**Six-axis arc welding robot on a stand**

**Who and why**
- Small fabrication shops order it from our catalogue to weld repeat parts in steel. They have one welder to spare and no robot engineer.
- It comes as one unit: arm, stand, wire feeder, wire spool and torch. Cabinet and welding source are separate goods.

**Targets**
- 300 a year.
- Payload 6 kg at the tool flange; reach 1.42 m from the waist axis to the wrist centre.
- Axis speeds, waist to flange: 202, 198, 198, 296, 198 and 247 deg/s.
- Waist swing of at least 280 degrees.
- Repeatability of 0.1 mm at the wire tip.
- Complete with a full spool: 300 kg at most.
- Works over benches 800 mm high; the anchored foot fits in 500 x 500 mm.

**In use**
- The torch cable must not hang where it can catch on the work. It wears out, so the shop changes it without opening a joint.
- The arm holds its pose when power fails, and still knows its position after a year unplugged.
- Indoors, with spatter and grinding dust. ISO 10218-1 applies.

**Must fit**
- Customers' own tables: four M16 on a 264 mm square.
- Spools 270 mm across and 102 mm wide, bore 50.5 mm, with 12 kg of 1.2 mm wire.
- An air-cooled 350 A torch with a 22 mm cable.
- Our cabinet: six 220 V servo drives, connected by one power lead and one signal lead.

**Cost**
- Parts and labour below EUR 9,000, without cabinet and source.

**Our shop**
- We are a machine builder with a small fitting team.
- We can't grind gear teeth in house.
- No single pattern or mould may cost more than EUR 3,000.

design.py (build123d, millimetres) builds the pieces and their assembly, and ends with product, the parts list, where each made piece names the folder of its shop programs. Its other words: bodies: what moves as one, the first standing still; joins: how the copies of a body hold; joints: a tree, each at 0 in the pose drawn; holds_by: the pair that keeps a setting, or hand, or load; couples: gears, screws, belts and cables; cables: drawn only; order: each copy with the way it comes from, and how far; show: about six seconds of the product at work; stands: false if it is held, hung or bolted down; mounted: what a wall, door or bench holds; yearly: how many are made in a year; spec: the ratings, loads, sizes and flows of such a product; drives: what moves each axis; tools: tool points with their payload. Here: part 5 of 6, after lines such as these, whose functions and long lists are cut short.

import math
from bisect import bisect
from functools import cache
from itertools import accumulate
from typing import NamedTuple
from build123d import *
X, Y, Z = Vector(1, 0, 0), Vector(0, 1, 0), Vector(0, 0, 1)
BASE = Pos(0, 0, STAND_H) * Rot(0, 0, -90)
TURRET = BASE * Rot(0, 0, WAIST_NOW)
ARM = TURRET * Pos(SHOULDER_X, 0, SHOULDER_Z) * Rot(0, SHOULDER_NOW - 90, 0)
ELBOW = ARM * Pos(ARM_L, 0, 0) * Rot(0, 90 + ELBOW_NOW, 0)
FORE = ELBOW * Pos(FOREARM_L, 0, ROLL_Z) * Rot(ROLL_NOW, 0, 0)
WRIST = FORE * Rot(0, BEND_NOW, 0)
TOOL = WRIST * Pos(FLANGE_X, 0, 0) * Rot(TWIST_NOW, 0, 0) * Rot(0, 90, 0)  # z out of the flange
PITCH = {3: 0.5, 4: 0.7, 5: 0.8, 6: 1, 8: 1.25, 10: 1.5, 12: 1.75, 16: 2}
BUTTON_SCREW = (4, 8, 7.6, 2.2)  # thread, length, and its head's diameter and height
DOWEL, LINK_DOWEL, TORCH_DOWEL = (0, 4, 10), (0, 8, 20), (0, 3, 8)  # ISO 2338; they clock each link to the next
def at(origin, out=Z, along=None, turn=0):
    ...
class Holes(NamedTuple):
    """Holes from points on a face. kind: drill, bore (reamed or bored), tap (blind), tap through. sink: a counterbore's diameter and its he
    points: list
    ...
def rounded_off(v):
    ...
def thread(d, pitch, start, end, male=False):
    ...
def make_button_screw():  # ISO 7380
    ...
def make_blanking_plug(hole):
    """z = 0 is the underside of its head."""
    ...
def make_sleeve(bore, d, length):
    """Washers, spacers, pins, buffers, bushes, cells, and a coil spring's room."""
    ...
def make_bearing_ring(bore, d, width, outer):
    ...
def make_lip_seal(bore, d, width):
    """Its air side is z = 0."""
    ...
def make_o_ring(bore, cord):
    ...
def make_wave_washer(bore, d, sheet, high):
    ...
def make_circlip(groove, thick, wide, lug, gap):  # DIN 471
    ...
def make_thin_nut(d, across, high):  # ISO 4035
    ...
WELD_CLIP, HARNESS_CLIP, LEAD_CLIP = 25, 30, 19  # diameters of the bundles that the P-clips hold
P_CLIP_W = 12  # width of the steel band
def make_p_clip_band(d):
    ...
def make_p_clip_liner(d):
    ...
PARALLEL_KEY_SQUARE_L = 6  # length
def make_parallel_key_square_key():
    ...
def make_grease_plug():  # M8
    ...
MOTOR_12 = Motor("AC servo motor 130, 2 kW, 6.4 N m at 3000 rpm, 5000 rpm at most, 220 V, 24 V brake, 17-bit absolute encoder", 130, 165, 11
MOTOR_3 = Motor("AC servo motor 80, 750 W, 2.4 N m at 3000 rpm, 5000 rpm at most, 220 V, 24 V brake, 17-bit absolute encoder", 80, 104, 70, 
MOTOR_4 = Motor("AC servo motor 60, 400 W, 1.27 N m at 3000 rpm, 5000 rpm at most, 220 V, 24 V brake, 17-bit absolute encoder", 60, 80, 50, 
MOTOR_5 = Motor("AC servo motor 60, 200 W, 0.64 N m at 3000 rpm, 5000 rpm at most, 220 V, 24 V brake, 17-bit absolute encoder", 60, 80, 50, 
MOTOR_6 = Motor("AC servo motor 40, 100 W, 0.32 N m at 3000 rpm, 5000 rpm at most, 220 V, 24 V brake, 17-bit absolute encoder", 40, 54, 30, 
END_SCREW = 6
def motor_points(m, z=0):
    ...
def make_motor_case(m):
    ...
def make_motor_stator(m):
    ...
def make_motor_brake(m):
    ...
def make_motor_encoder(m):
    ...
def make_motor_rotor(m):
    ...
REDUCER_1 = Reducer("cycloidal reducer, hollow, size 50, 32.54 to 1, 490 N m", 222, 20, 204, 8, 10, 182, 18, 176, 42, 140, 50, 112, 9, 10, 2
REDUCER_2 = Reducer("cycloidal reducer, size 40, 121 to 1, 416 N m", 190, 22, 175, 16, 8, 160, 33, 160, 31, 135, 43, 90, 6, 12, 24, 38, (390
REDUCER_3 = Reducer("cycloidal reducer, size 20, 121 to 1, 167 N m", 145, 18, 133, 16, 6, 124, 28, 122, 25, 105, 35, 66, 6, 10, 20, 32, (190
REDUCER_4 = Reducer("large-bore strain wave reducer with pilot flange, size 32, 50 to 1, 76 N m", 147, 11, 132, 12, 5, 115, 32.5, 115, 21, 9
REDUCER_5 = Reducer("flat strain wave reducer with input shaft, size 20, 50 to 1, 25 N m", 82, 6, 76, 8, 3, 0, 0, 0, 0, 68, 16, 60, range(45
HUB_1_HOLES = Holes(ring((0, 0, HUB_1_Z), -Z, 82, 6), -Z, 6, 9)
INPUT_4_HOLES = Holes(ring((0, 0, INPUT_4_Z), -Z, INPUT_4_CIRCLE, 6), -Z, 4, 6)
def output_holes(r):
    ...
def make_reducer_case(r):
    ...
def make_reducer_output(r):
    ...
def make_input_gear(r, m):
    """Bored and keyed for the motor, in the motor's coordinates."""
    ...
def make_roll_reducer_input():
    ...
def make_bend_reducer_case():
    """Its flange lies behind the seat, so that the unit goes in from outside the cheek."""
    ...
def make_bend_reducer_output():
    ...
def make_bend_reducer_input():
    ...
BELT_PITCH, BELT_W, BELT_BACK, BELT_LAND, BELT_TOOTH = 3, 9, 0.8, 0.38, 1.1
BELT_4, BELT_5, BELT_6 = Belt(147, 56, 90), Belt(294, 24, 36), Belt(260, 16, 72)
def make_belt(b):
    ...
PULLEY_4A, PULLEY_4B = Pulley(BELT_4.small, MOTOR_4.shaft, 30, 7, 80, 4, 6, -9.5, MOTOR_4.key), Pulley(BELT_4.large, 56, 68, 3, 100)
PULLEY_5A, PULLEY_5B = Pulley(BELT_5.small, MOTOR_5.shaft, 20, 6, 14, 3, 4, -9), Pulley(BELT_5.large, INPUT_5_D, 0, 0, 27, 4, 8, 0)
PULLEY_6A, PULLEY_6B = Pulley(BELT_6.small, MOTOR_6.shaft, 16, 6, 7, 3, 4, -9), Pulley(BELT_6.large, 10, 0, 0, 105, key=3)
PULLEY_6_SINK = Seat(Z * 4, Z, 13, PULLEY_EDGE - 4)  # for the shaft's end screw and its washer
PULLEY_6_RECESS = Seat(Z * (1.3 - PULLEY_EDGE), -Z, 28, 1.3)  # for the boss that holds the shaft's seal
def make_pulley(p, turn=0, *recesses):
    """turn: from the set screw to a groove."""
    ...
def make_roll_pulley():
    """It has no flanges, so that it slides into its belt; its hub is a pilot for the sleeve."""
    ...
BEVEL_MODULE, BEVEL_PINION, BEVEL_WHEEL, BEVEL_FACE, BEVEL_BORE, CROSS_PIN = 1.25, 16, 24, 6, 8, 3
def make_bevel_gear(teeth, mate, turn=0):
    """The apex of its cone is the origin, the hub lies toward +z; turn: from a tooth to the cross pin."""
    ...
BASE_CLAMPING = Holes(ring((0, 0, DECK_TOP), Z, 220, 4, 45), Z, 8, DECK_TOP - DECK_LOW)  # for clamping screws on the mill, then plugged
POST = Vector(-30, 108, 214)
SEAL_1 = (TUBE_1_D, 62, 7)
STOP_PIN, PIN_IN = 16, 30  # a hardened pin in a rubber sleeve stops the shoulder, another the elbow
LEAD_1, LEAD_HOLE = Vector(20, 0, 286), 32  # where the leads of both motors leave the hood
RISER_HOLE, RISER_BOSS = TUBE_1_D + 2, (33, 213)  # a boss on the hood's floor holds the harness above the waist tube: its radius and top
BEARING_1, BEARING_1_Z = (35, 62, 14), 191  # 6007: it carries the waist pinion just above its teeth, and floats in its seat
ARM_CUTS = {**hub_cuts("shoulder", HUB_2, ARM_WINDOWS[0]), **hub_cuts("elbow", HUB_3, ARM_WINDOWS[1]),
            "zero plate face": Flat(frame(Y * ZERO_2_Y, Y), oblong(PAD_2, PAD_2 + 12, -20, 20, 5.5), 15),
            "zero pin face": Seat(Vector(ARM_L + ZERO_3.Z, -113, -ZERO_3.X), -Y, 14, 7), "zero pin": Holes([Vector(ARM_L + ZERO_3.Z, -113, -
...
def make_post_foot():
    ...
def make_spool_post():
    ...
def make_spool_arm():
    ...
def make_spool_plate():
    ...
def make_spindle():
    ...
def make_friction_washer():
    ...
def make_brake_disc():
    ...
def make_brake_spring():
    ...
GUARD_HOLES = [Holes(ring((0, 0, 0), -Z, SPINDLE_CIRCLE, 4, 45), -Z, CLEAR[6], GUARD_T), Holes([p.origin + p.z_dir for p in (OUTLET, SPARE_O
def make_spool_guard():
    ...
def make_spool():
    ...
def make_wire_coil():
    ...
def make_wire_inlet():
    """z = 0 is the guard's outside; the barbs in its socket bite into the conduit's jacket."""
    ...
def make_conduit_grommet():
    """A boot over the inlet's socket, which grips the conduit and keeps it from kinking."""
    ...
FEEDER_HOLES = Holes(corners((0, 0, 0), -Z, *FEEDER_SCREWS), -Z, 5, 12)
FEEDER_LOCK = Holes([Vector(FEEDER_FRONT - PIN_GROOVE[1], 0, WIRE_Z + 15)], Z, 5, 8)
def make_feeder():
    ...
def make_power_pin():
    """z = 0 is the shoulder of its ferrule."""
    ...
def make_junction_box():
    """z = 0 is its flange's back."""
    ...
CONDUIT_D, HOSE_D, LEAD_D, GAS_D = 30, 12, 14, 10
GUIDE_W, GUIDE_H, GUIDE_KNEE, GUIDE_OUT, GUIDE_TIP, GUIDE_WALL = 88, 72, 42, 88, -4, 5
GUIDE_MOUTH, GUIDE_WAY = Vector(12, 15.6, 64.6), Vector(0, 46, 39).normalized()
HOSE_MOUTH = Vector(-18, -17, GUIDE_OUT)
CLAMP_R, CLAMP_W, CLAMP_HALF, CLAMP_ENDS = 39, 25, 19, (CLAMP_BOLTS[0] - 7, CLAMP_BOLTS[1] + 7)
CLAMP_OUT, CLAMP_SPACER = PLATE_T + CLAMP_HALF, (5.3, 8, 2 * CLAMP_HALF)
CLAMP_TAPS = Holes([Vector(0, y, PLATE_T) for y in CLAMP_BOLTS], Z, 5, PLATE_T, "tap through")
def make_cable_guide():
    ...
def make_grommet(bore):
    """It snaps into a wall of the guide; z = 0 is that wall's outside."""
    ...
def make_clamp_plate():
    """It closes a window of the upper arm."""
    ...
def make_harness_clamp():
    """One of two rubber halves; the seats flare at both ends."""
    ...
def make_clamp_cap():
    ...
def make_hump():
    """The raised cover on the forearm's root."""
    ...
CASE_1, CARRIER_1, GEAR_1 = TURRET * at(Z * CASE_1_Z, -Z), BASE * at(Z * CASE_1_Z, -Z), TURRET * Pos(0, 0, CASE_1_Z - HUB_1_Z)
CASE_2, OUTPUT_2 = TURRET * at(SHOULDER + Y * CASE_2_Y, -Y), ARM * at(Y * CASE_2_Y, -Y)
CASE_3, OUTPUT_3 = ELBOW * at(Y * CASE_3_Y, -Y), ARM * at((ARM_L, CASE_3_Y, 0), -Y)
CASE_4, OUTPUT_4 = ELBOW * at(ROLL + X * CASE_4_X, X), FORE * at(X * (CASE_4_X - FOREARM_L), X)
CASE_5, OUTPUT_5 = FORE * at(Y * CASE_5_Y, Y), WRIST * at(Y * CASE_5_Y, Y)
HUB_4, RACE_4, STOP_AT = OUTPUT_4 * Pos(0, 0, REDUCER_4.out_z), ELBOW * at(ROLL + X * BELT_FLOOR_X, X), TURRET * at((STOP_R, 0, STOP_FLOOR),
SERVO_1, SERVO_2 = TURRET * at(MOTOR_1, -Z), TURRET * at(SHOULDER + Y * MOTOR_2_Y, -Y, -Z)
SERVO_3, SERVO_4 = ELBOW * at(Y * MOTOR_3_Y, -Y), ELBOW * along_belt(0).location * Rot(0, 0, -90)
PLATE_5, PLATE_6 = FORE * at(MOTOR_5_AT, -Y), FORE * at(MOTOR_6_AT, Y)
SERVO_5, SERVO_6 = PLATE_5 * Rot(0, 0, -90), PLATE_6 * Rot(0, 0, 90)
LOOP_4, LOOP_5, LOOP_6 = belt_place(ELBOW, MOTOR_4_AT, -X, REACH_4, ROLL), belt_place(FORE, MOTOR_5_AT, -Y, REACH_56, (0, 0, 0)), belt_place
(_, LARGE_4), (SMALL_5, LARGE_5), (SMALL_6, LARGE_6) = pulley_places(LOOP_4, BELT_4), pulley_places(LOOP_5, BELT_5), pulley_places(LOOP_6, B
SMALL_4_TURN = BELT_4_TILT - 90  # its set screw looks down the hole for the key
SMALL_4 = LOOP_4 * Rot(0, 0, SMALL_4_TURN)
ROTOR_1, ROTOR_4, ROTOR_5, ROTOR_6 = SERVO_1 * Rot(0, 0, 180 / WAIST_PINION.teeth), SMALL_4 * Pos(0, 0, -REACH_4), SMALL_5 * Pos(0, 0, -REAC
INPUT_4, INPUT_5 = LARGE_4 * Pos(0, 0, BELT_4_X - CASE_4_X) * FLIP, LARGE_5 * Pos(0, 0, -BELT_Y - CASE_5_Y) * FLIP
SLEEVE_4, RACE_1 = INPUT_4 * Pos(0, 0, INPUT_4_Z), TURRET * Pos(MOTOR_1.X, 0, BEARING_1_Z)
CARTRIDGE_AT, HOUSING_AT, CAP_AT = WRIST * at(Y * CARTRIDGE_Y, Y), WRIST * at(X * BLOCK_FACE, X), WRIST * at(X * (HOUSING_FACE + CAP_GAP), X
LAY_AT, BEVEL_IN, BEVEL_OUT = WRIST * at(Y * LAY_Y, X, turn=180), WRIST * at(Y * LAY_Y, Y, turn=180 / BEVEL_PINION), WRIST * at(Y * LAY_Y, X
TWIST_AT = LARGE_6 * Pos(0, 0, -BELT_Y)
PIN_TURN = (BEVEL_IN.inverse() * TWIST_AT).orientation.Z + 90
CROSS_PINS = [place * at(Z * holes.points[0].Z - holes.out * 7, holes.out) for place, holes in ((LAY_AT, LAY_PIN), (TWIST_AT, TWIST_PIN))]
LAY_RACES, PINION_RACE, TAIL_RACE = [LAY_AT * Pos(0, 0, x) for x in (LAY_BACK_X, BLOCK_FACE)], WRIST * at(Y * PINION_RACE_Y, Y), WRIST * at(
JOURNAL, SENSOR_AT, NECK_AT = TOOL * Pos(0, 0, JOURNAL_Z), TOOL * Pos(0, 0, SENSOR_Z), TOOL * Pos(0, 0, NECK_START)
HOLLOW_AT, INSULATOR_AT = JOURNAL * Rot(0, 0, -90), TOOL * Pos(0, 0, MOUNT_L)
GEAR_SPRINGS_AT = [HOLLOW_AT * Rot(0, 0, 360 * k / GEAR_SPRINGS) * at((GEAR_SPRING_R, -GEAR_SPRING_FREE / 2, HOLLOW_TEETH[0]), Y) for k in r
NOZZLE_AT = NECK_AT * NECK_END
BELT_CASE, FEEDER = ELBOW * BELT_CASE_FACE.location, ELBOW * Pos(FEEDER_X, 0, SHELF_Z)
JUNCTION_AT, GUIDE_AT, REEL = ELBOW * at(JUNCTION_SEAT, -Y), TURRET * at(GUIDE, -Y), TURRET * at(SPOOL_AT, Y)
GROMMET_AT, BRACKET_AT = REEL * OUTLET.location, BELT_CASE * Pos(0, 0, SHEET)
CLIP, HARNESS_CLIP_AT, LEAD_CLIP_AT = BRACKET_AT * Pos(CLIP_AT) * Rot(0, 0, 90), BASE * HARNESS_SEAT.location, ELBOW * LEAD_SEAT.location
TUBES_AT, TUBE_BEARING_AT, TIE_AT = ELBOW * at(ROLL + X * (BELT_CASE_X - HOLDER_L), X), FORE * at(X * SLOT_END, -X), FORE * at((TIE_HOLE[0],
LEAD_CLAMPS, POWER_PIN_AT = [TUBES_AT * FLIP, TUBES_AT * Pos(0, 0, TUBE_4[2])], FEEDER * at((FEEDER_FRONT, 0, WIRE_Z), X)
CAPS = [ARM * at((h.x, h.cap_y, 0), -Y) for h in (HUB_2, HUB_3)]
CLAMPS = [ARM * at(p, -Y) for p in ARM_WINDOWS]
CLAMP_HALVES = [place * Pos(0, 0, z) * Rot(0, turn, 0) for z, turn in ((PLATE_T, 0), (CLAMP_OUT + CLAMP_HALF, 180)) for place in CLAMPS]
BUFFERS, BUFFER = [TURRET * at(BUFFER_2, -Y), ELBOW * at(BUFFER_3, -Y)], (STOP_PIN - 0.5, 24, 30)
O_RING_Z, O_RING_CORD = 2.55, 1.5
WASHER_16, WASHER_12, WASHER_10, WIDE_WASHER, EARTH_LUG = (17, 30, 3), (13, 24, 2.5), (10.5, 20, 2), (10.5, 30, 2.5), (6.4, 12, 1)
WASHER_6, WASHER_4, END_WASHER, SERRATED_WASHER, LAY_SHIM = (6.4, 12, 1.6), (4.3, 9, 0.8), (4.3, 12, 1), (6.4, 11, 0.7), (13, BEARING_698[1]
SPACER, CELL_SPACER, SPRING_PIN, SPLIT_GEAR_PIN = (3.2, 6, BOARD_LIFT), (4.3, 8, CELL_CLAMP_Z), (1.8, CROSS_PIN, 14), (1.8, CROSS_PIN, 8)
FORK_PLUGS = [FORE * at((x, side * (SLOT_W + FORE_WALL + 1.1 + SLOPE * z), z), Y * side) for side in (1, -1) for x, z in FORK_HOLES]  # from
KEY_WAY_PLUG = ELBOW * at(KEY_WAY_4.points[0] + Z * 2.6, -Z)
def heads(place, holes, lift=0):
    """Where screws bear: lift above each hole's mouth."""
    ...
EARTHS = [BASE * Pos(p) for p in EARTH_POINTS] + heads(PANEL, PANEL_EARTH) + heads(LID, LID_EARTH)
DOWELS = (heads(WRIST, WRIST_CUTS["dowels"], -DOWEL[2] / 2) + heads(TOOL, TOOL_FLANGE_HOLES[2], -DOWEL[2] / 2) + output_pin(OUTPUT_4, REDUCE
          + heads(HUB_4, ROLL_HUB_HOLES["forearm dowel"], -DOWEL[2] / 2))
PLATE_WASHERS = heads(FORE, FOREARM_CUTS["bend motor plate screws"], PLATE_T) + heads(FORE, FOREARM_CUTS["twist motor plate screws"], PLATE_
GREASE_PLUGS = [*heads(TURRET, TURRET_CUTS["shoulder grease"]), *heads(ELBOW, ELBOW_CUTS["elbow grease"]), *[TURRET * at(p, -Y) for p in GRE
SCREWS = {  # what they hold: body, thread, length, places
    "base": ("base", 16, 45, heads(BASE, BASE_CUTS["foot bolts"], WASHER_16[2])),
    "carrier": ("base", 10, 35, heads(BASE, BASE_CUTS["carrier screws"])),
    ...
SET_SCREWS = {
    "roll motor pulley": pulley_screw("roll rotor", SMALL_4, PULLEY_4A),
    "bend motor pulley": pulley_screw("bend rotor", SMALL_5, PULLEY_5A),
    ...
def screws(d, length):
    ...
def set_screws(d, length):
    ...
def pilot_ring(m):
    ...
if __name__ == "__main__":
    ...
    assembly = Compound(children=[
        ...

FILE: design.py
        *[p * make_motor_brake(MOTOR_12) for p in (SERVO_1, SERVO_2)],  # Main motor brake
        *[p * make_motor_encoder(MOTOR_12) for p in (SERVO_1, SERVO_2)],  # Main motor encoder
        *[p * make_motor_rotor(MOTOR_12) for p in (ROTOR_1, SERVO_2)],  # Main motor rotor
        *[p * pilot_ring(MOTOR_12) for p in (SERVO_1, SERVO_2)],  # Main motor O-ring
        ROTOR_1 * make_waist_pinion(),  # Waist pinion-1
        RACE_1 * make_bearing_ring(*BEARING_1, False),  # Waist pinion bearing inner-1
        RACE_1 * make_bearing_ring(*BEARING_1, True),  # Waist pinion bearing outer-1
        CASE_2 * make_reducer_case(REDUCER_2),  # Shoulder reducer case-1
        OUTPUT_2 * make_reducer_output(REDUCER_2),  # Shoulder reducer output-1
        SERVO_2 * make_input_gear(REDUCER_2, MOTOR_12),  # Shoulder input gear-1
        *[p * make_grease_plug() for p in GREASE_PLUGS],  # Grease plug
        *[p * Pos(0, 0, -PIN_IN) * make_sleeve(0, STOP_PIN, PIN_IN + BUFFER[2]) for p in BUFFERS],  # Stop pin
        TURRET * Pos(0, 0, RISER_BOSS[1]) * make_harness_bush(),  # Harness bush-1
        TURRET * Pos(LEAD_1) * make_lead_bush(),  # Lead bush-1
        *[p * make_sleeve(*BUFFER) for p in BUFFERS],  # Buffer
        GUIDE_AT * make_cable_guide(),  # Cable guide-1
        GUIDE_AT * at(GUIDE_MOUTH, GUIDE_WAY) * make_grommet(CONDUIT_D),  # Harness grommet-1
        GUIDE_AT * Pos(HOSE_MOUTH) * make_grommet(HOSE_D),  # Hose grommet-1
        TURRET * Pos(POST) * make_post_foot(),  # Post foot-1
        TURRET * Pos(POST + Z * POST_FOOT[2]) * make_spool_post(),  # Spool post-1
        TURRET * at(X * (POST.X - SPOOL_PLATE_T / 2), X) * make_spool_arm(),  # Spool arm-1
        REEL * Pos(0, 0, -PLATE_BACK) * make_spool_plate(),  # Spool plate-1
        REEL * make_spool_guard(),  # Spool guard-1
        GROMMET_AT * make_wire_inlet(),  # Wire inlet-1
        GROMMET_AT * make_sleeve(*INLET_WASHER),  # Inlet washer-1
        GROMMET_AT * Pos(0, 0, INLET_WASHER[2]) * make_thin_nut(*INLET_NUT),  # Inlet nut-1
        GROMMET_AT * make_conduit_grommet(),  # Conduit grommet-1
        REEL * SPARE_OUTLET.location * make_blanking_plug(GUARD_HOLES[1].d),  # Guard plug-1
        REEL * make_spindle(),  # Spindle-1
        REEL * Pos(0, 0, SPOOL_Z - SHEET) * make_friction_washer(),  # Friction washer-1
        REEL * Pos(0, 0, SPOOL_Z) * make_spool(),  # Spool-1
        REEL * Pos(0, 0, SPOOL_Z + 5) * make_wire_coil(),  # Wire coil-1
        REEL * make_brake_disc(),  # Brake disc-1
        REEL * Pos(0, 0, BRAKE_Z + BRAKE_FLOOR) * make_brake_spring(),  # Brake spring-1
        REEL * Pos(0, 0, SPINDLE_L) * make_sleeve(*WIDE_WASHER),  # Wide washer-1
        ARM * make_upper_arm(),  # Upper arm-1
        *[p * make_sleeve(*WASHER_12) for p in heads(ARM, ARM_CUTS["shoulder screws"])],  # Washer M12
        *[p * make_sleeve(*WASHER_10) for p in heads(ARM, ARM_CUTS["elbow screws"])],  # Washer M10
        CAPS[0] * make_shoulder_cap(),  # Shoulder cap-1
        CAPS[1] * make_elbow_cap(),  # Elbow cap-1
        *[p * make_clamp_plate() for p in CLAMPS],  # Clamp plate
        *[p * make_harness_clamp() for p in CLAMP_HALVES],  # Harness clamp
        *[p * make_sleeve(*CLAMP_SPACER) for place in CLAMPS for p in heads(place, CLAMP_TAPS)],  # Clamp spacer
        *[p * Pos(0, 0, CLAMP_OUT + CLAMP_HALF) * make_clamp_cap() for p in CLAMPS],  # Clamp cap
        OUTPUT_3 * make_reducer_output(REDUCER_3),  # Elbow reducer output-1
        CASE_3 * make_reducer_case(REDUCER_3),  # Elbow reducer case-1
        ELBOW * make_elbow_housing(),  # Elbow housing-1
        SERVO_3 * make_motor_case(MOTOR_3),  # Elbow motor housing-1
        SERVO_3 * make_motor_stator(MOTOR_3),  # Elbow motor stator-1
        SERVO_3 * make_motor_brake(MOTOR_3),  # Elbow motor brake-1
        SERVO_3 * make_motor_encoder(MOTOR_3),  # Elbow motor encoder-1
        SERVO_3 * make_motor_rotor(MOTOR_3),  # Elbow motor rotor-1
        SERVO_3 * pilot_ring(MOTOR_3),  # Elbow motor O-ring-1
        SERVO_3 * make_input_gear(REDUCER_3, MOTOR_3),  # Elbow input gear-1
        SERVO_4 * make_motor_case(MOTOR_4),  # Roll motor housing-1
        SERVO_4 * make_motor_stator(MOTOR_4),  # Roll motor stator-1
        SERVO_4 * make_motor_brake(MOTOR_4),  # Roll motor brake-1
        SERVO_4 * make_motor_encoder(MOTOR_4),  # Roll motor encoder-1
        ROTOR_4 * make_motor_rotor(MOTOR_4),  # Roll motor rotor-1
        SERVO_4 * Pos(0, 0, -BELT_FLOOR_X) * make_motor_clamp(),  # Motor clamp-1
        SMALL_4 * make_pulley(PULLEY_4A, BELT_4.phase(False) - SMALL_4_TURN),  # Roll motor pulley-1
        LOOP_4 * make_belt(BELT_4),  # Roll belt-1
        LARGE_4 * make_roll_pulley(),  # Roll pulley-1
        SLEEVE_4 * make_roll_sleeve(),  # Roll sleeve-1
        RACE_4 * make_bearing_ring(*BEARING_4, False),  # Sleeve bearing inner-1
        RACE_4 * make_bearing_ring(*BEARING_4, True),  # Sleeve bearing outer-1
        INPUT_4 * make_roll_reducer_input(),  # Roll wave generator-1
        CASE_4 * make_reducer_case(REDUCER_4),  # Roll reducer case-1
        OUTPUT_4 * make_reducer_output(REDUCER_4),  # Roll reducer output-1
        BELT_CASE * make_belt_cover(),  # Belt cover-1
        BRACKET_AT * make_feeder_bracket(),  # Feeder bracket-1
        BELT_CASE * make_tube_holder(),  # Tube holder-1
        CLIP * make_p_clip_band(WELD_CLIP),  # Clip band-1
        CLIP * make_p_clip_liner(WELD_CLIP),  # Clip liner-1
        LEAD_CLIP_AT * make_p_clip_band(LEAD_CLIP),  # Lead clip band-1
        LEAD_CLIP_AT * make_p_clip_liner(LEAD_CLIP),  # Lead clip liner-1
        FEEDER * make_feeder(),  # Wire feeder-1
        POWER_PIN_AT * make_power_pin(),  # Power pin-1
        JUNCTION_AT * make_junction_box(),  # Junction box-1
        HUB_4 * make_roll_hub(),  # Roll hub-1
        TUBES_AT * make_roll_tube(),  # Roll tube-1
        TUBES_AT * make_guide_tube(),  # Guide tube-1
        *[p * make_lead_clamp() for p in LEAD_CLAMPS],  # Lead clamp
        TUBE_BEARING_AT * make_sleeve(*TUBE_BUSH),  # Tube bush-1
        TUBE_BEARING_AT * make_tube_bearing(),  # Tube bearing-1
        TIE_AT * make_lead_tie(),  # Lead tie-1
        *[p * make_blanking_plug(KEY_WAY_4.d) for p in (*FORK_PLUGS, KEY_WAY_PLUG)],  # Blanking plug
        FORE * make_forearm(),  # Forearm-1
        FORE * Pos(HATCH) * make_hump(),  # Hump-1
        FORE * make_right_cover(),  # Right cover-1
        FORE * make_left_cover(),  # Left cover-1

        *[p * make_sleeve(*WASHER_4) for p in PLATE_WASHERS],  # Washer M4
        PLATE_5 * make_bend_motor_plate(),  # Bend motor plate-1
        SERVO_5 * make_motor_case(MOTOR_5),  # Bend motor housing-1
        SERVO_5 * make_motor_stator(MOTOR_5),  # Bend motor stator-1
        SERVO_5 * make_motor_brake(MOTOR_5),  # Bend motor brake-1
        SERVO_5 * make_motor_encoder(MOTOR_5),  # Bend motor encoder-1
        ROTOR_5 * make_motor_rotor(MOTOR_5),  # Bend motor rotor-1
        SMALL_5 * make_pulley(PULLEY_5A),  # Bend motor pulley-1
        LOOP_5 * make_belt(BELT_5),  # Bend belt-1
        LARGE_5 * make_pulley(PULLEY_5B),  # Bend pulley-1
        INPUT_5 * make_bend_reducer_input(),  # Bend wave generator-1
        CASE_5 * make_bend_reducer_case(),  # Bend reducer case-1
        OUTPUT_5 * make_bend_reducer_output(),  # Bend reducer output-1
        PLATE_6 * make_twist_motor_plate(),  # Twist motor plate-1
        SERVO_6 * make_motor_case(MOTOR_6),  # Twist motor housing-1
        SERVO_6 * make_motor_stator(MOTOR_6),  # Twist motor stator-1
        SERVO_6 * make_motor_brake(MOTOR_6),  # Twist motor brake-1
        SERVO_6 * make_motor_encoder(MOTOR_6),  # Twist motor encoder-1
        ROTOR_6 * make_motor_rotor(MOTOR_6),  # Twist motor rotor-1
        SMALL_6 * make_pulley(PULLEY_6A),  # Twist motor pulley-1
        LOOP_6 * make_belt(BELT_6),  # Twist belt-1
        LARGE_6 * make_pulley(PULLEY_6B, 0, PULLEY_6_SINK, PULLEY_6_RECESS),  # Twist pulley-1
        LARGE_6 * Pos(PULLEY_6_SINK.floor) * make_sleeve(*END_WASHER),  # End washer-1
        LARGE_6 * Pos(PULLEY_6_SINK.floor + Z * END_WASHER[2]) * make_button_screw(),  # Button screw-1
        WRIST * make_wrist_body(),  # Wrist body-1
        CARTRIDGE_AT * make_cartridge(),  # Cartridge-1
        CARTRIDGE_AT * Pos(0, 0, -SHIM) * make_cartridge_shim(),  # Cartridge shim-1
        CARTRIDGE_AT * at(Z * SEAL_BOSS_Z, -Z) * make_lip_seal(*SEAL_6_SHAFT),  # Twist shaft seal-1
        CARTRIDGE_AT * Pos(0, 0, CARTRIDGE_COLLAR) * make_bearing_ring(*BEARING_5, False),  # Cheek bearing inner-1
        CARTRIDGE_AT * Pos(0, 0, CARTRIDGE_COLLAR) * make_bearing_ring(*BEARING_5, True),  # Cheek bearing outer-1
        TWIST_AT * make_twist_shaft(),  # Twist shaft-1
        TWIST_AT * TWIST_KEYWAY.floor.location * Pos(TWIST_KEYWAY.start[0] + PARALLEL_KEY_SQUARE_L / 2, 0, 0) * make_parallel_key_square_key(),  # Twist key-1
        *[p * make_sleeve(*SPRING_PIN) for p in CROSS_PINS],  # Spring pin
        PINION_RACE * make_bearing_ring(*BEARING_6802, False),  # Bearing 6802 inner-1
        PINION_RACE * make_bearing_ring(*BEARING_6802, True),  # Bearing 6802 outer-1
        TAIL_RACE * make_bearing_ring(*BEARING_685, False),  # Bearing 685 inner-1
        TAIL_RACE * make_bearing_ring(*BEARING_685, True),  # Bearing 685 outer-1
        TAIL_RACE * Pos(0, 0, -WAVE_685[3]) * make_wave_washer(*WAVE_685),  # Tail wave washer-1
        BEVEL_IN * make_bevel_gear(BEVEL_PINION, BEVEL_WHEEL, PIN_TURN),  # Bevel pinion-1
        BEVEL_OUT * make_bevel_gear(BEVEL_WHEEL, BEVEL_PINION),  # Bevel wheel-1
        LAY_AT * make_lay_shaft(),  # Lay shaft-1
        *[p * make_bearing_ring(*BEARING_698, False) for p in LAY_RACES],  # Bearing 698 inner
        *[p * make_bearing_ring(*BEARING_698, True) for p in LAY_RACES],  # Bearing 698 outer
        LAY_RACES[0] * Pos(0, 0, -WAVE_698[3]) * make_wave_washer(*WAVE_698),  # Lay wave washer-1
        LAY_AT * Pos(0, 0, LAY_END) * make_sleeve(*LAY_SHIM),  # Lay shim-1
        WRIST * at(WRIST_CUTS["seal seat"].floor, X) * make_lip_seal(*SEAL_6_BACK),  # Rear wrist seal-1
        *[p * make_sleeve(*DOWEL) for p in DOWELS],  # Dowel
        HOUSING_AT * make_bearing_housing(),  # Bearing housing-1
        HOUSING_AT * at((BLOCK[1], WRIST_PLATE_Z, HOUSING_T / 2), X, Z) * make_wrist_plate(),  # Wrist plate-1
        CAP_AT * make_wrist_cap(),  # Wrist cap-1
        WRIST * at(X * (CAP_FACE + CAP_GAP - 1), -X) * make_lip_seal(*SEAL_6_FRONT),  # Front wrist seal-1
        JOURNAL * make_bearing_ring(*BEARING_6, False),  # Flange bearing inner-1
        JOURNAL * make_bearing_ring(*BEARING_6, True),  # Flange bearing outer-1
        HOLLOW_AT * make_hollow_gear(),  # Hollow gear-1
        HOLLOW_AT * Pos(0, 0, SPLIT_Z) * make_split_gear(),  # Split gear-1
        *[p * make_gear_spring() for p in GEAR_SPRINGS_AT],  # Gear spring
        HOLLOW_AT * Pos(0, 0, CLIP_GROOVE[1] - CIRCLIP[1]) * make_circlip(*CIRCLIP),  # Circlip-1
        HOLLOW_AT * Pos(SPLIT_PIN + Z * (SPLIT_Z + 0.4)) * make_sleeve(*SPLIT_GEAR_PIN),  # Split gear pin-1
        JOURNAL * make_cable_liner(),  # Cable liner-1
        TOOL * make_tool_flange(),  # Tool flange-1
        TOOL * make_torch_mount(),  # Torch mount-1
        INSULATOR_AT * make_insulator(),  # Insulator-1
        *[p * make_sleeve(*TORCH_DOWEL) for holes in INSULATOR_HOLES[1:] for p in heads(INSULATOR_AT, holes, -TORCH_DOWEL[2] / 2)],  # Torch dowel
        SENSOR_AT * make_collision_mount(),  # Collision mount-1
        SENSOR_AT * make_cable_swivel(),  # Cable swivel-1
        SENSOR_AT * make_mount_sleeve(),  # Mount sleeve-1
        SENSOR_AT * make_power_block(),  # Power block-1
        NECK_AT * make_neck(),  # Torch neck-1
        NECK_AT * make_neck_sleeve(),  # Neck sleeve-1
        NECK_AT * make_neck_conductor(),  # Neck conductor-1
        NECK_AT * make_neck_nut(),  # Neck nut-1
        NECK_AT * Pos(0, 0, NECK_RING_Z) * make_o_ring(NECK_D - 2.4, O_RING_CORD),  # Neck O-ring-1
        NOZZLE_AT * make_diffuser(),  # Diffuser-1
        NOZZLE_AT * make_nozzle_bush(),  # Nozzle bush-1
        NOZZLE_AT * make_nozzle(),  # Nozzle-1
        NOZZLE_AT * Pos(0, 0, DIFFUSER_L) * make_contact_tip(),  # Contact tip-1
        *screws(3, 12),  # Screw M3x12
        *screws(3, 14),  # Screw M3x14
        *screws(3, 16),  # Screw M3x16
        *screws(3, 20),  # Screw M3x20
        *screws(4, 8),  # Screw M4x8
        *screws(4, 10),  # Screw M4x10
        *screws(4, 12),  # Screw M4x12
        *screws(4, 16),  # Screw M4x16
        *screws(4, 20),  # Screw M4x20
        *screws(4, 25),  # Screw M4x25
        *screws(4, 35),  # Screw M4x35
        *screws(5, 8),  # Screw M5x8
        *screws(5, 10),  # Screw M5x10
        *screws(5, 12),  # Screw M5x12
        *screws(5, 14),  # Screw M5x14
        *screws(5, 16),  # Screw M5x16
        *screws(5, 20),  # Screw M5x20
        *screws(5, 45),  # Screw M5x45
        *screws(6, 8),  # Screw M6x8
        *screws(6, 14),  # Screw M6x14
        *screws(6, 16),  # Screw M6x16
        *screws(6, 20),  # Screw M6x20
        *screws(6, 25),  # Screw M6x25
        *screws(6, 30),  # Screw M6x30
        *screws(6, 40),  # Screw M6x40
        *screws(6, 45),  # Screw M6x45
        *screws(8, 20),  # Screw M8x20
        *screws(8, 25),  # Screw M8x25
        *screws(8, 40),  # Screw M8x40
        *screws(10, 20),  # Screw M10x20
        *screws(10, 35),  # Screw M10x35
        *screws(10, 40),  # Screw M10x40
        *screws(12, 45),  # Screw M12x45
        *screws(16, 45),  # Screw M16x45
        *set_screws(3, 4),  # Set screw M3x4
        *set_screws(4, 6),  # Set screw M4x6
        *set_screws(4, 8),  # Set screw M4x8
        *set_screws(5, 6),  # Set screw M5x6
        *set_screws(5, 8),  # Set screw M5x8
        *set_screws(5, 16),  # Set screw M5x16
        *set_screws(8, 8),  # Set screw M8x8
        *set_screws(10, 10),  # Set screw M10x10
    ])


# ---------------------------------------------------------------- product
WHITE, BLACK, STEEL, DARK = "#ecebe6 paint", "black paint", "steel", "blackened steel"
MILD, C45, GEAR_STEEL = "mild steel S235", "steel C45", "case-hardening steel 16MnCr5"
ALU, SHEET_ALU, CAST_ALU = "aluminium 6061-T6", "aluminium 5052-H32", "aluminium A356"
MADE = {
    "Stand foot": (MILD, BLACK), "Stand column": (MILD, BLACK), "Stand top": (MILD, BLACK), "Base": ("cast iron", BLACK), "Waist tube": (C45, STEEL),
    "Connector panel": (MILD, BLACK), "Box lid": (MILD, BLACK), "Battery board": ("FR4", "green plastic"), "Cell clamp": ("acetal (POM)", "white plastic"), "Centre gear": (GEAR_STEEL, STEEL),
    "Turret": ("cast iron", WHITE), "Stop block": ("structural steel S355", DARK), "Waist pinion": (GEAR_STEEL, STEEL), "Cable guide": (CAST_ALU, WHITE), "Post foot": (MILD, BLACK), "Spool post": (MILD, BLACK),
    "Spool arm": (MILD, BLACK), "Spool plate": (MILD, BLACK), "Spool guard": ("PETG", "clear"), "Spindle": (ALU, "aluminium"), "Friction washer": ("cork", "cork"), "Brake disc": ("acetal (POM)", "black plastic"),
    "Brake spring": ("spring steel", DARK), "Upper arm": (CAST_ALU, WHITE), "Shoulder cap": (SHEET_ALU, WHITE), "Elbow cap": (SHEET_ALU, WHITE), "Harness clamp": ("rubber", "black rubber"),
    "Elbow housing": (CAST_ALU, WHITE), "Roll sleeve": (ALU, "aluminium"), "Belt cover": (SHEET_ALU, WHITE), "Feeder bracket": (SHEET_ALU, BLACK), "Roll hub": (ALU, WHITE), "Roll tube": (ALU, "aluminium"),
    "Forearm": (CAST_ALU, WHITE), "Hump": (CAST_ALU, WHITE), "Right cover": (CAST_ALU, WHITE), "Left cover": (CAST_ALU, WHITE), "Bend motor plate": (SHEET_ALU, "aluminium"), "Twist motor plate": (SHEET_ALU, "aluminium"),
    "Wrist body": (CAST_ALU, WHITE), "Cartridge": (ALU, "aluminium"), "Twist shaft": (C45, STEEL), "Lay shaft": (GEAR_STEEL, STEEL), "Bearing housing": (ALU, WHITE), "Wrist cap": (ALU, WHITE),
    "Hollow gear": (GEAR_STEEL, STEEL), "Cable liner": ("acetal (POM)", "black plastic"), "Tool flange": (C45, STEEL), "Torch mount": (ALU, "aluminium"), "Insulator": ("phenolic laminate", "#2a1d18 plastic"),
    "Split gear": (GEAR_STEEL, STEEL), "Gear spring": ("spring steel", STEEL), "Cartridge shim": ("stainless steel 304", STEEL), "Motor clamp": (MILD, "zinc steel"), "Guide tube": (ALU, "aluminium"),
    "Tube bearing": ("acetal (POM)", "black plastic"), "Clamp plate": (SHEET_ALU, BLACK), "Clamp cap": (SHEET_ALU, BLACK), "Zero plate": (SHEET_ALU, "black anodised aluminium"), "Rating plate": (SHEET_ALU, "aluminium"),
    "Wrist plate": (SHEET_ALU, "black anodised aluminium"), "Waist liner": ("acetal (POM)", "black plastic"), "Tube holder": (ALU, "aluminium"), "Harness bush": ("rubber", "black rubber"),
    "Lead bush": ("rubber", "black rubber"), "Lead clamp": ("rubber", "black rubber"),
}


def bought(name, material, finish, grams=0, *holes):
    threads = [t for h in holes for t in h.threads()]
    return {"bought": name, "material": material, "finish": finish, **({"grams": round(grams, 1)} if grams else {}), **({"threads": threads} if threads else {})}


def male(d, length):
    return {"threads": [thread(d, PITCH[d], Z * 0, Z * -length, True)]}


def motor_pieces(axis, m):
    flange = [Holes(motor_points(m), Z, m.screw, m.flange)] * m.tapped
    shaft = [Holes([Z * m.shaft_l], Z, END_SCREW, 17)] * m.main
    shares = {"housing": ("aluminium", BLACK, 0.36, flange), "stator": ("copper", "copper", 0.29, []), "rotor": (STEEL, STEEL, 0.19, shaft), "brake": (STEEL, "zinc steel", 0.14, []), "encoder": ("PC", "green plastic", 0.02, [])}
    return {f"{axis} motor {part}": bought(m.name, material, finish, m.grams * share, *holes) for part, (material, finish, share, holes) in shares.items()}


def reducer_pieces(r, case, output, drive, *drive_holes):
    return {case: bought(r.name, STEEL, WHITE if r is REDUCER_2 else DARK, r.grams[0]), output: bought(r.name, STEEL, STEEL, r.grams[1], output_holes(r)), drive: bought(r.name, STEEL, STEEL, r.grams[2], *drive_holes)}


def belt_pieces(axis, b, small, large):
    pulley = lambda p: bought(f"timing pulley HTD 3M, {p.teeth} teeth, bore {p.bore}" + f", keyway {p.key}" * bool(p.key) + ", no flanges, six screw holes" * (p is PULLEY_4B) + ", both faces recessed" * (p is PULLEY_6B),
                              "aluminium", "aluminium", p.grams, p.threads())
    return {f"{axis} belt": bought(f"timing belt HTD {b.teeth * BELT_PITCH}-3M-{BELT_W}", "rubber CR", "black rubber", b.teeth * 0.07), f"{axis} motor pulley": pulley(small), f"{axis} pulley": pulley(large)}


def bearing_pieces(name, kind):
    return {f"{name} {race}": bought(kind, STEEL, STEEL) for race in ("inner", "outer")}


def seal_piece(size):
    return bought("rotary shaft seal {} x {} x {}, type A".format(*size), "rubber NBR", "black rubber")


def bevel_piece(teeth):
    return bought(f"bevel gear, module {BEVEL_MODULE}, {teeth} teeth, case hardened and lapped as a pair, bore {BEVEL_BORE} with a {CROSS_PIN} mm cross hole", STEEL, DARK)


def wave_piece(bearing, size, newtons):
    return bought(f"wave spring washer for bearing {bearing}, {size[1]} x {size[0]} x {size[2]}, {newtons} N", "spring steel", STEEL) | {"flexible": True}


def clip_pieces(name, d, grams):
    kind = f"P-clip {d} mm, band {P_CLIP_W} wide, rubber-lined steel, M5"
    return {f"{name} band": bought(kind, "zinc steel", "zinc steel", grams) | {"flexible": True}, f"{name} liner": bought(kind, "rubber", "black rubber", d / 10) | {"flexible": True}}


MOUNT_NAME, NECK_NAME = "torch collision mount, 350 A, with insulated housing, rotary cable connector and 24 V switch", "insulated robot torch neck 36 degrees, 350 A, air-cooled, with nut and O-ring"
NOZZLE_NAME = "gas nozzle, bore 16, with glass-fibre insert M12"
SPOOL_NAME = "spool D270 with 12 kg of 1.2 mm welding wire"
PIECES = {
    **{name: {"folder": name.lower().replace(" ", "_"), "material": material, "finish": finish} for name, (material, finish) in MADE.items()},
    **motor_pieces("Main", MOTOR_12), **motor_pieces("Elbow", MOTOR_3), **motor_pieces("Roll", MOTOR_4), **motor_pieces("Bend", MOTOR_5), **motor_pieces("Twist", MOTOR_6),
    **reducer_pieces(REDUCER_1, "Waist reducer case", "Waist reducer carrier", "Waist reducer input", HUB_1_HOLES),
    **reducer_pieces(REDUCER_2, "Shoulder reducer case", "Shoulder reducer output", "Shoulder input gear"),
    **reducer_pieces(REDUCER_3, "Elbow reducer case", "Elbow reducer output", "Elbow input gear"),
    **reducer_pieces(REDUCER_4, "Roll reducer case", "Roll reducer output", "Roll wave generator", INPUT_4_HOLES),
    **reducer_pieces(REDUCER_5, "Bend reducer case", "Bend reducer output", "Bend wave generator"),
    **belt_pieces("Roll", BELT_4, PULLEY_4A, PULLEY_4B), **belt_pieces("Bend", BELT_5, PULLEY_5A, PULLEY_5B), **belt_pieces("Twist", BELT_6, PULLEY_6A, PULLEY_6B),
    **bearing_pieces("Sleeve bearing", "thin section bearing 80 x 100 x 10, radial, clearance C4, 12.7 kN"), **bearing_pieces("Cheek bearing", "thin section bearing 55 x 72 x 9, radial, 8.8 kN"),
    **bearing_pieces("Flange bearing", "crossed roller bearing 60 x 76 x 8, 5.7 kN"), **bearing_pieces("Waist pinion bearing", "deep groove ball bearing 6007, open, 35 x 62 x 14, 16 kN"),
    **bearing_pieces("Bearing 698", "BEARING 698"), **bearing_pieces("Bearing 685", "BEARING 685"), **bearing_pieces("Bearing 6802", "BEARING 6802"),
    "Lay wave washer": wave_piece(698, WAVE_698, 25), "Tail wave washer": wave_piece(685, WAVE_685, 15), "Lay shim": bought("shim ring DIN 988 13 x 19 x 0.5", STEEL, STEEL),
    "Circlip": bought("shaft circlip DIN 471 50 x 2, groove 47 x 2.15", "spring steel", DARK, 9.8) | {"flexible": True}, "Twist key": bought("square-ended parallel key DIN6885 B 3 x 3 x 6, steel C45", C45, STEEL),
    "Bevel pinion": bevel_piece(BEVEL_PINION), "Bevel wheel": bevel_piece(BEVEL_WHEEL),
    "Waist seal": seal_piece(SEAL_1), "Rear wrist seal": seal_piece(SEAL_6_BACK), "Front wrist seal": seal_piece(SEAL_6_FRONT),
    "Twist shaft seal": bought("sealing ring G {} x {} x {}, one lip".format(*SEAL_6_SHAFT), "rubber NBR", "black rubber"), "Button screw": {"bought": "ISO7380 M{}x{}".format(*BUTTON_SCREW), "finish": DARK},
    "Main motor O-ring": bought("O-ring 107 x 1.5", "rubber NBR", "black rubber"), "Elbow motor O-ring": bought("O-ring 67 x 1.5", "rubber NBR", "black rubber"),
    "Grease plug": bought("collared screw plug M8 x 1.25 with a bonded seal", STEEL, "zinc steel") | male(8, 8),
    "Buffer": bought("rubber buffer sleeve 24 x 30, bore 15.5", "rubber NR", "black rubber"),
    "Waist buffer": bought("rubber buffer 20 x 12 with a stud M6 x 10", "rubber NR", "black rubber") | male(*WAIST_BUFFER[2:]),
    "Tube bush": bought("ribbed rubber bush for a 34 mm tube in a 44 mm hole", "rubber CR", "black rubber"),
    "Socket": bought("heavy-duty panel connector 16 B with two latches and coding pins, male modular insert: 6 pins of 40 A, 28 of 16 A and a leading earth, 500 V", "aluminium", "grey paint", 280),
    "Signal socket": bought("heavy-duty socket 10 B with two latches, 42 poles, 250 V 10 A", "aluminium", "grey paint", 210),
    "Spacer": bought("spacer sleeve 3.2 x 6 x 8", "PA6", "white plastic"), "Cell spacer": bought("spacer sleeve 4.3 x 8 x 13", "PA6", "white plastic"),
    "Cell pad": bought("self-adhesive foam pad 44 x 12 x 2.5", "EPDM foam", "black rubber"),
    "Backup cell": bought("lithium cell ER14505, 3.6 V 2.4 Ah, in a shrink sleeve, with leads and plug", "PVC", "#5a3a8a plastic", 19),
    "Wire inlet": bought("hardened trumpet inlet M10 x 1 with a barbed socket for 8 mm wire conduit", STEEL, STEEL) | {"threads": [thread(*INLET_THREAD, Z * -INLET_FLANGE, Z * 8, True)]}, "Inlet nut": {"bought": "ISO4035 M10x1"},
    "Conduit grommet": bought("strain relief boot for 8 mm conduit", "rubber CR", "black rubber"),
    "Inlet washer": bought("rubber washer 10 x 17 x 1", "rubber NBR", "black rubber"),
    **clip_pieces("Clip", WELD_CLIP, 9), **clip_pieces("Harness clip", HARNESS_CLIP, 10), **clip_pieces("Lead clip", LEAD_CLIP, 7),
    "Lead tie": bought("cable tie 4.8 wide with an arrowhead foot for a 6 mm hole", "PA6", "black plastic"),
    **{name: bought(f"blanking plug for a {d} mm hole", "silicone rubber", "white rubber") for name, d in (("Deck plug", BASE_CLAMPING.d), ("Blanking plug", KEY_WAY_4.d))},
    "Guard plug": bought(f"blanking plug for a {INLET_THREAD[0]} mm hole", "rubber", "black rubber"),
    "Clamp spacer": bought("spacer sleeve 5.3 x 8 x 38", STEEL, "zinc steel"),
    **{name: bought(f"grommet, bore {d}, for a {d + 4} mm hole in a {GUIDE_WALL} mm wall", "rubber CR", "black rubber") for name, d in (("Harness grommet", CONDUIT_D), ("Hose grommet", HOSE_D))},
    "Spool": bought(SPOOL_NAME, "PS", "#2a2224 plastic", 700), "Wire coil": bought(SPOOL_NAME, STEEL, "copper", 12000),
    "Wire feeder": bought("wire feeder, four rolls, 24 V 80 W, with gas valve and a socket for a 16 mm power pin", "aluminium", "#56524c paint", 3300, FEEDER_HOLES, FEEDER_LOCK),
    "Power pin": bought("power pin 16 of a made-up 350 A torch cable, with gas seals and two switch contacts", "brass", "brass"),
    "Junction box": bought("flanged junction box 80 x 70 x 44 with terminals", "aluminium", BLACK, 280),
    "Collision mount": bought(MOUNT_NAME, "aluminium", "#8c867c paint", 300), "Mount sleeve": bought(MOUNT_NAME, "glass-fibre laminate", "#d8cfa8 plastic", 30), "Cable swivel": bought(MOUNT_NAME, "brass", "brass", 85),
    "Power block": bought(MOUNT_NAME, "brass", "brass", 315) | {"threads": [thread(*NUT_THREAD, Z * SENSOR_L, Z * (SENSOR_L - 12), True)]},
    "Torch neck": bought(NECK_NAME, "stainless steel", "#3a3634 paint"), "Neck sleeve": bought(NECK_NAME, "glass-fibre laminate", "#d8cfa8 plastic"), "Neck O-ring": bought(NECK_NAME, "rubber FKM", "black rubber"),
    "Neck conductor": bought(NECK_NAME, "copper", "copper") | {"threads": [thread(8, PITCH[8], NECK_END.position, (NECK_END * Pos(0, 0, -DIFFUSER_IN - 2)).position)]},
    "Neck nut": bought(NECK_NAME, "bakelite", "black plastic") | {"threads": [thread(*NUT_THREAD, Z * (NECK_IN - 11), Z * NECK_COLLARS[0])]},
    "Diffuser": bought("gas diffuser M8, for a contact tip M6 and a nozzle M12", "brass", "brass")
    | {"threads": [*male(8, DIFFUSER_IN)["threads"], thread(BUSH_THREAD, PITCH[BUSH_THREAD], Z * BUSH_Z[1], Z * BUSH_Z[0], True), *DIFFUSER_THREAD.threads()]},
    "Nozzle": bought(NOZZLE_NAME, "copper", "copper"), "Nozzle bush": bought(NOZZLE_NAME, "glass-fibre laminate", "#d8cfa8 plastic", 0, Holes([Z * BUSH_Z[0]], -Z, BUSH_THREAD, BUSH_Z[1] - BUSH_Z[0])),
    "Contact tip": bought("contact tip M6 x 28 for 1.2 mm wire", "copper", "copper") | male(6, TIP_THREAD),
    "Washer M16": {"bought": "ISO7089 M16"}, "Washer M12": {"bought": "ISO7089 M12"}, "Washer M10": {"bought": "ISO7089 M10"}, "Wide washer": bought("wide washer 10.5 x 30 x 2.5", STEEL, "zinc steel"),
    "Washer M6": {"bought": "ISO7089 M6"}, "Washer M4": {"bought": "ISO7089 M4"}, "End washer": bought("wide washer 4.3 x 12 x 1", STEEL, "zinc steel"),
    "Serrated washer": bought("serrated lock washer DIN 6798 A 6.4", "spring steel", "zinc steel"),
    "Dowel": {"bought": "ISO2338 4x10"}, "Link dowel": {"bought": "ISO2338 8x20"}, "Torch dowel": {"bought": "ISO2338 3x8"},
    "Spring pin": bought("slotted spring pin ISO 8752 3 x 14, heavy duty, 6.32 kN", "spring steel", DARK), "Split gear pin": bought("slotted spring pin ISO 8752 3 x 8", "spring steel", DARK),
    "Stop pin": bought("hardened dowel pin ISO 8734 16 m6 x 60", STEEL, STEEL), "Earth lug": bought("ring terminal M6, 4 mm2", "copper", "zinc steel"),
    **{f"Screw M{d}x{length}": {"bought": f"ISO4762 M{d}x{length}", "finish": WHITE if held == "shoulder reducer" else DARK} for held, (_, d, length, _) in SCREWS.items()},
    **{f"Set screw M{d}x{length}": {"bought": f"ISO4026 M{d}x{length}", "finish": DARK} for _, d, length, _ in SET_SCREWS.values()},
}


def copies(*names):
    return [name if name.split("-")[-1].isdigit() or name[0] == "@" else f"{name}-1" for name in names]


def several(name, count):
    return [f"{name}-{k + 1}" for k in range(count)]


def fastener_names(kind, table):
    counts, names = {}, {}
    for held, (_, d, length, places) in table.items():
        first = counts.get((d, length), 0)
        counts[d, length] = first + len(places)
        names[held] = [f"{kind} M{d}x{length}-{first + k + 1}" for k in range(len(places))]
    return names


SCREW_NAMES, SET_SCREW_NAMES = fastener_names("Screw", SCREWS), fastener_names("Set screw", SET_SCREWS)


def motor(axis, k=1, parts=("housing", "stator", "brake", "encoder")):
    return [f"{axis} motor {part}-{k}" for part in parts]


def races(name, k=1):
    return [f"{name} inner-{k}", f"{name} outer-{k}"]


NECK_PARTS = ["Torch neck", "Neck sleeve", "Neck conductor", "Neck nut", "Neck O-ring"]
MOUNT_PARTS, TUBES = ["Collision mount", "Mount sleeve", "Power block"], ["Roll tube", "Guide tube", *several("Lead clamp", 2)]
BODIES = {
    "base": ["Stand foot", "Base"],
    "turret": ["Turret", "Waist reducer case", "Waist seal", "Stop block", *several("Waist buffer", 2), *motor("Main"), *motor("Main", 2), "Main motor O-ring-1", "Main motor O-ring-2", "Waist pinion bearing outer",
               "Shoulder reducer case", "Grease plug-1", "Buffer-1", "Cable guide", "Harness grommet", "Hose grommet", "Post foot", "Spool post", "Spool arm", "Spool plate", "Spool guard", "Wire inlet", "Inlet washer", "Inlet nut",
               "Conduit grommet", "Guard plug", "Spindle", "Friction washer", "Brake disc", "Brake spring", "Wide washer", "Stop pin-1", "Grease plug-3", "Grease plug-4", "Harness bush", "Lead bush", "Zero plate-1", "Rating plate"],
    "upper arm": ["Upper arm", "Shoulder reducer output", "Elbow reducer output", "Link dowel-4", "Link dowel-5", "Shoulder cap", "Elbow cap", "Grease plug-5", "Grease plug-6", "Zero plate-2",
                  *several("Clamp plate", 2), *several("Harness clamp", 4), *several("Clamp spacer", 4), *several("Clamp cap", 2), *several("Washer M12", 6), *several("Washer M10", 6)],
    "elbow": ["Elbow housing", "Elbow reducer case", *motor("Elbow"), "Elbow motor O-ring", "Grease plug-2", "Stop pin-2", "Buffer-2", *motor("Roll"), "Motor clamp", "Roll belt", "Sleeve bearing outer", "Roll reducer case",
              "Belt cover", "Feeder bracket", "Tube holder", *TUBES, "Clip band", "Clip liner", "Lead clip band", "Lead clip liner", "Blanking plug-5", "Wire feeder", "Power pin", "Junction box"],
    "forearm": ["Forearm", "Roll reducer output", "Roll hub", "Dowel-4", "Dowel-6", "Tube bush", "Tube bearing", "Lead tie", "Hump", "Right cover", "Left cover", "Bend motor plate", *motor("Bend"), "Bend belt",
                "Bend reducer case", "Twist motor plate", *motor("Twist"), "Twist belt", *several("Washer M4", 8), "Cheek bearing outer", "Zero plate-3", *several("Blanking plug", 4)],
    "wrist": ["Wrist body", "Bend reducer output", "Dowel-5", "Cartridge", "Cartridge shim", "Cheek bearing inner", "Bearing 698 outer-1", "Bearing 698 outer-2", "Bearing 685 outer", "Bearing 6802 outer", "Lay wave washer",
              "Tail wave washer", "Lay shim", "Twist shaft seal", "Rear wrist seal", "Front wrist seal", "Dowel-1", "Dowel-2", "Bearing housing", "Wrist cap", "Flange bearing outer", "Zero plate-4", "Wrist plate"],
    "flange": ["Tool flange", "Hollow gear", "Split gear", *several("Gear spring", GEAR_SPRINGS), "Circlip", "Split gear pin", "Cable liner", "Flange bearing inner", "Dowel-3", "Torch mount", "Insulator",
               *several("Torch dowel", 2), *MOUNT_PARTS, *NECK_PARTS, "Diffuser", "Nozzle bush", "Nozzle", "Contact tip"],
    "swivel": ["Cable swivel"],
    "centre gear": ["Centre gear", "Waist reducer input"],
    "waist rotor": ["Main motor rotor-1", "Waist pinion", "Waist pinion bearing inner"],
    "shoulder rotor": ["Main motor rotor-2", "Shoulder input gear"],
    "elbow rotor": ["Elbow motor rotor", "Elbow input gear"],
    "roll input": ["Roll wave generator", "Roll sleeve", "Sleeve bearing inner", "Roll pulley"],
    "roll rotor": ["Roll motor rotor", "Roll motor pulley"],
    "bend input": ["Bend wave generator", "Bend pulley"],
    "bend rotor": ["Bend motor rotor", "Bend motor pulley"],
    "lay shaft": ["Lay shaft", "Bevel wheel", "Spring pin-1", "Bearing 698 inner-1", "Bearing 698 inner-2"],
    "twist shaft": ["Twist shaft", "Bevel pinion", "Spring pin-2", "Bearing 685 inner", "Bearing 6802 inner", "Twist key", "Twist pulley", "End washer", "Button screw"],
    "twist rotor": ["Twist motor rotor", "Twist motor pulley"],
    "spool": ["Spool", "Wire coil"],
}


def fasteners_on(body):
    return [name for table, names in ((SCREWS, SCREW_NAMES), (SET_SCREWS, SET_SCREW_NAMES)) for held in table if table[held][0] == body for name in names[held]]


def spot(place, point=(0, 0, 0)):
    return rounded_off((place * Pos(Vector(point))).position)


def way(place, direction=Z):
    return [round(c, 7) + 0.0 for c in (place * Pos(Vector(direction).normalized())).position - place.position]


def hinge(name, on, moves, place, axis=Z, limits=(), now=0):
    return {"name": name, "type": "hinge", "on": on, "moves": moves, "at": spot(place), "axis": way(place, axis), **({"range": [end - now for end in limits]} if limits else {})}


def couple(follows, drive, follower, driver, **how):
    return {"follows": follows, "drive": drive, "between": copies(follower, driver), **how}


def drive(joint, axis, rated, peak, speed, k=1):
    return {"joint": joint, "by": motor(axis, k, ("stator", "rotor")), "rated": rated, "peak": peak, "speed": speed, "brake": True}


def put(names, place=Pos(), direction=Z, travel=40):
    return {"put": copies(*[names] if isinstance(names, str) else names), "from": way(place, direction), "travel": travel}


def led(names, place, *moves):
    """Along several straight moves, from its place outward."""
    return {"put": copies(*names), "path": [[c * move.length for c in way(place, move)] for move in moves]}


def screw(held):
    _, _, length, places = SCREWS[held]
    return {"put": SCREW_NAMES[held], "from": way(places[0]), "travel": length + 2}


def lock(held, travel=12):
    return {"put": SET_SCREW_NAMES[held], "from": way(SET_SCREWS[held][3][0]), "travel": travel}


def earth(held, *numbers):
    """The serrated washer bites into bare metal under each lug."""
    return *[put([f"{name}-{k}" for k in numbers], EARTHS[numbers[0] - 1], Z, 10) for name in ("Serrated washer", "Earth lug", "Washer M6")], screw(held)


def group(name, first, *steps):
    return {"group": name, "steps": [{"put": copies(*first)}, *steps]}


def whole_motor(axis, k=1):
    return motor(axis, k, ("housing", "stator", "brake", "encoder", "rotor"))


def laid_on(name):
    """An O-ring is stretched on. A belt is laid round its pulleys while its motor is slid forward; the motor is then drawn back and its screws go in"""
    return {"put": copies(name), "in_place": "wound"}


ORDER = [
    {"put": ["Stand foot-1"]}, put("Stand column"), put("Stand top"), put(several("Link dowel", 2), travel=15),

    group("waist reducer", ["Waist reducer case", "Waist reducer carrier", "Waist reducer input"], put("Centre gear"), screw("centre gear"), put("Link dowel-3", CARRIER_1, Z, 15)),
    group("turret", ["Turret"], put("Waist seal", TURRET, -Z, 70), put("@waist reducer", TURRET, -Z, 60), screw("waist reducer"), put("Stop block", TURRET, -Z), screw("stop block"),
          put("Waist buffer-1", STOP_AT, Y, 12), put("Waist buffer-2", STOP_AT, -Y, 12)),
    group("waist tube", ["Waist tube"], put("Waist liner", travel=140)),
    group("pedestal", ["Base"], put(several("Deck plug", 4), travel=90), put("@turret", travel=100), screw("carrier"), put("@waist tube", BASE, -Z, 210), screw("waist tube"),
          led(["Harness bush"], TURRET, Z * 30, X * 20, Y * -130), put(["Harness clip band", "Harness clip liner"], BASE, -Z, 60), screw("harness clip")),
    put("@pedestal"), put(several("Washer M16", 4)), screw("base"),
    group("waist pinion", ["Waist pinion"], put(races("Waist pinion bearing"), SERVO_1, -Z, 80)),
    group("waist motor", whole_motor("Main"), laid_on("Main motor O-ring-1"), put("@waist pinion", SERVO_1, Z, 40), screw("waist pinion") | {"travel": 90}),
    put("Lead bush", travel=25), lock("hood eyes", 25), lock("clamping holes"), put("@waist motor", travel=130), screw("waist motor"),
    put(["Shoulder reducer case", "Shoulder reducer output"], CASE_2), screw("shoulder reducer"), put("Link dowel-4", CASE_2, Z, 15), put("Stop pin-1", CASE_2), put("Buffer-1", CASE_2), put("Upper arm", CASE_2),
    put(several("Washer M12", 6), CASE_2), screw("shoulder hub"),
    group("shoulder motor", whole_motor("Main", 2), laid_on("Main motor O-ring-2"), put("Shoulder input gear", SERVO_2, Z, 50), screw("shoulder input gear")),
    put("@shoulder motor", SERVO_2, -Z, 130), screw("shoulder motor"), put("Grease plug-1", travel=15),
    group("roll reducer", ["Roll reducer case", "Roll reducer output", "Roll wave generator"], put("Roll sleeve", CASE_4, -Z), screw("roll sleeve") | {"travel": 100}, put("Dowel-4", CASE_4, Z, 10)),
    group("elbow", ["Elbow housing"], put(["Elbow reducer case", "Elbow reducer output"], CASE_3, Z, 60), screw("elbow reducer"), put("Link dowel-5", CASE_3, Z, 15), put("Stop pin-2", CASE_3), put("Buffer-2", CASE_3),
          put("@roll reducer", CASE_4, Z, 180), screw("roll reducer"), put(races("Sleeve bearing"), CASE_4, -Z, 50)),
    put("@elbow", ARM, Y), put(several("Washer M10", 6), ARM, -Y), screw("elbow hub"),
    group("roll hub", ["Roll hub"], put("Dowel-6", HUB_4, Z, 10)), put("@roll hub", HUB_4), screw("roll hub"),
    group("hollow gear", ["Hollow gear"], put(several("Gear spring", GEAR_SPRINGS), TOOL, -Z, 15), put("Split gear", TOOL, -Z, 15), put("Circlip", TOOL, -Z, 10), put("Split gear pin", TOOL, -Z, 12)),
    group("lay shaft", ["Lay shaft"], put(races("Bearing 698"), LAY_AT, -Z, 25), put(races("Bearing 698", 2), LAY_AT, Z, 10)),
    group("twist gears", ["@hollow gear"], put("@lay shaft", WRIST, Y, 15)),
    group("wrist front", ["Bearing housing"], put("Lay shim", TOOL, -Z, 10), put(races("Flange bearing"), TOOL, Z, 15), put("@twist gears", TOOL, -Z, 20), put("Cable liner", TOOL, Z, 45),
          put("Tool flange", TOOL, Z, 15), screw("hollow gear")),
    group("wrist cap", ["Wrist cap"], put("Front wrist seal", TOOL, Z, 10)),
    group("wrist", ["Wrist body"], led(["Bevel wheel"], WRIST, X * -3, Y * 45), put("Lay wave washer", WRIST, X, 50), put("Rear wrist seal", WRIST, X, 25), put(["Dowel-1", "Dowel-2"], WRIST, X, 10),
          put("@wrist front", WRIST, X, 65), put("Spring pin-1", WRIST, Y, 25), lock("punch hole", 75), put("@wrist cap", WRIST, X, 25), screw("wrist cap")),
    group("twist shaft", ["Twist shaft"], put("Bevel pinion", WRIST, -Y, 45), put("Spring pin-2", TWIST_AT, Y, 16), put(races("Bearing 6802"), WRIST, Y, 20), put(races("Bearing 685"), WRIST, -Y, 10),
          put("Twist key", TWIST_AT, X, 5)),
    group("cartridge", ["Cartridge"], put(races("Cheek bearing"), WRIST, Y, 15), put("Twist shaft seal", WRIST, Y, 10)),
    group("tubes", ["Roll tube"], put("Lead clamp-2", FORE, X, 20), put("Guide tube", FORE, X, 440), put("Lead clamp-1", FORE, -X, 20)),
    group("bend reducer", ["Bend reducer case", "Bend reducer output", "Bend wave generator"], put("Dowel-5", FORE, Y, 10)),
    group("bend motor", whole_motor("Bend"), put("Bend motor plate", SERVO_5, Z, 30), screw("bend motor"), put("Bend motor pulley", SERVO_5, Z, 25), lock("bend motor pulley")),
    group("twist motor", whole_motor("Twist"), put("Twist motor plate", SERVO_6, Z, 30), screw("twist motor"), put("Twist motor pulley", SERVO_6, Z, 25), lock("twist motor pulley")),
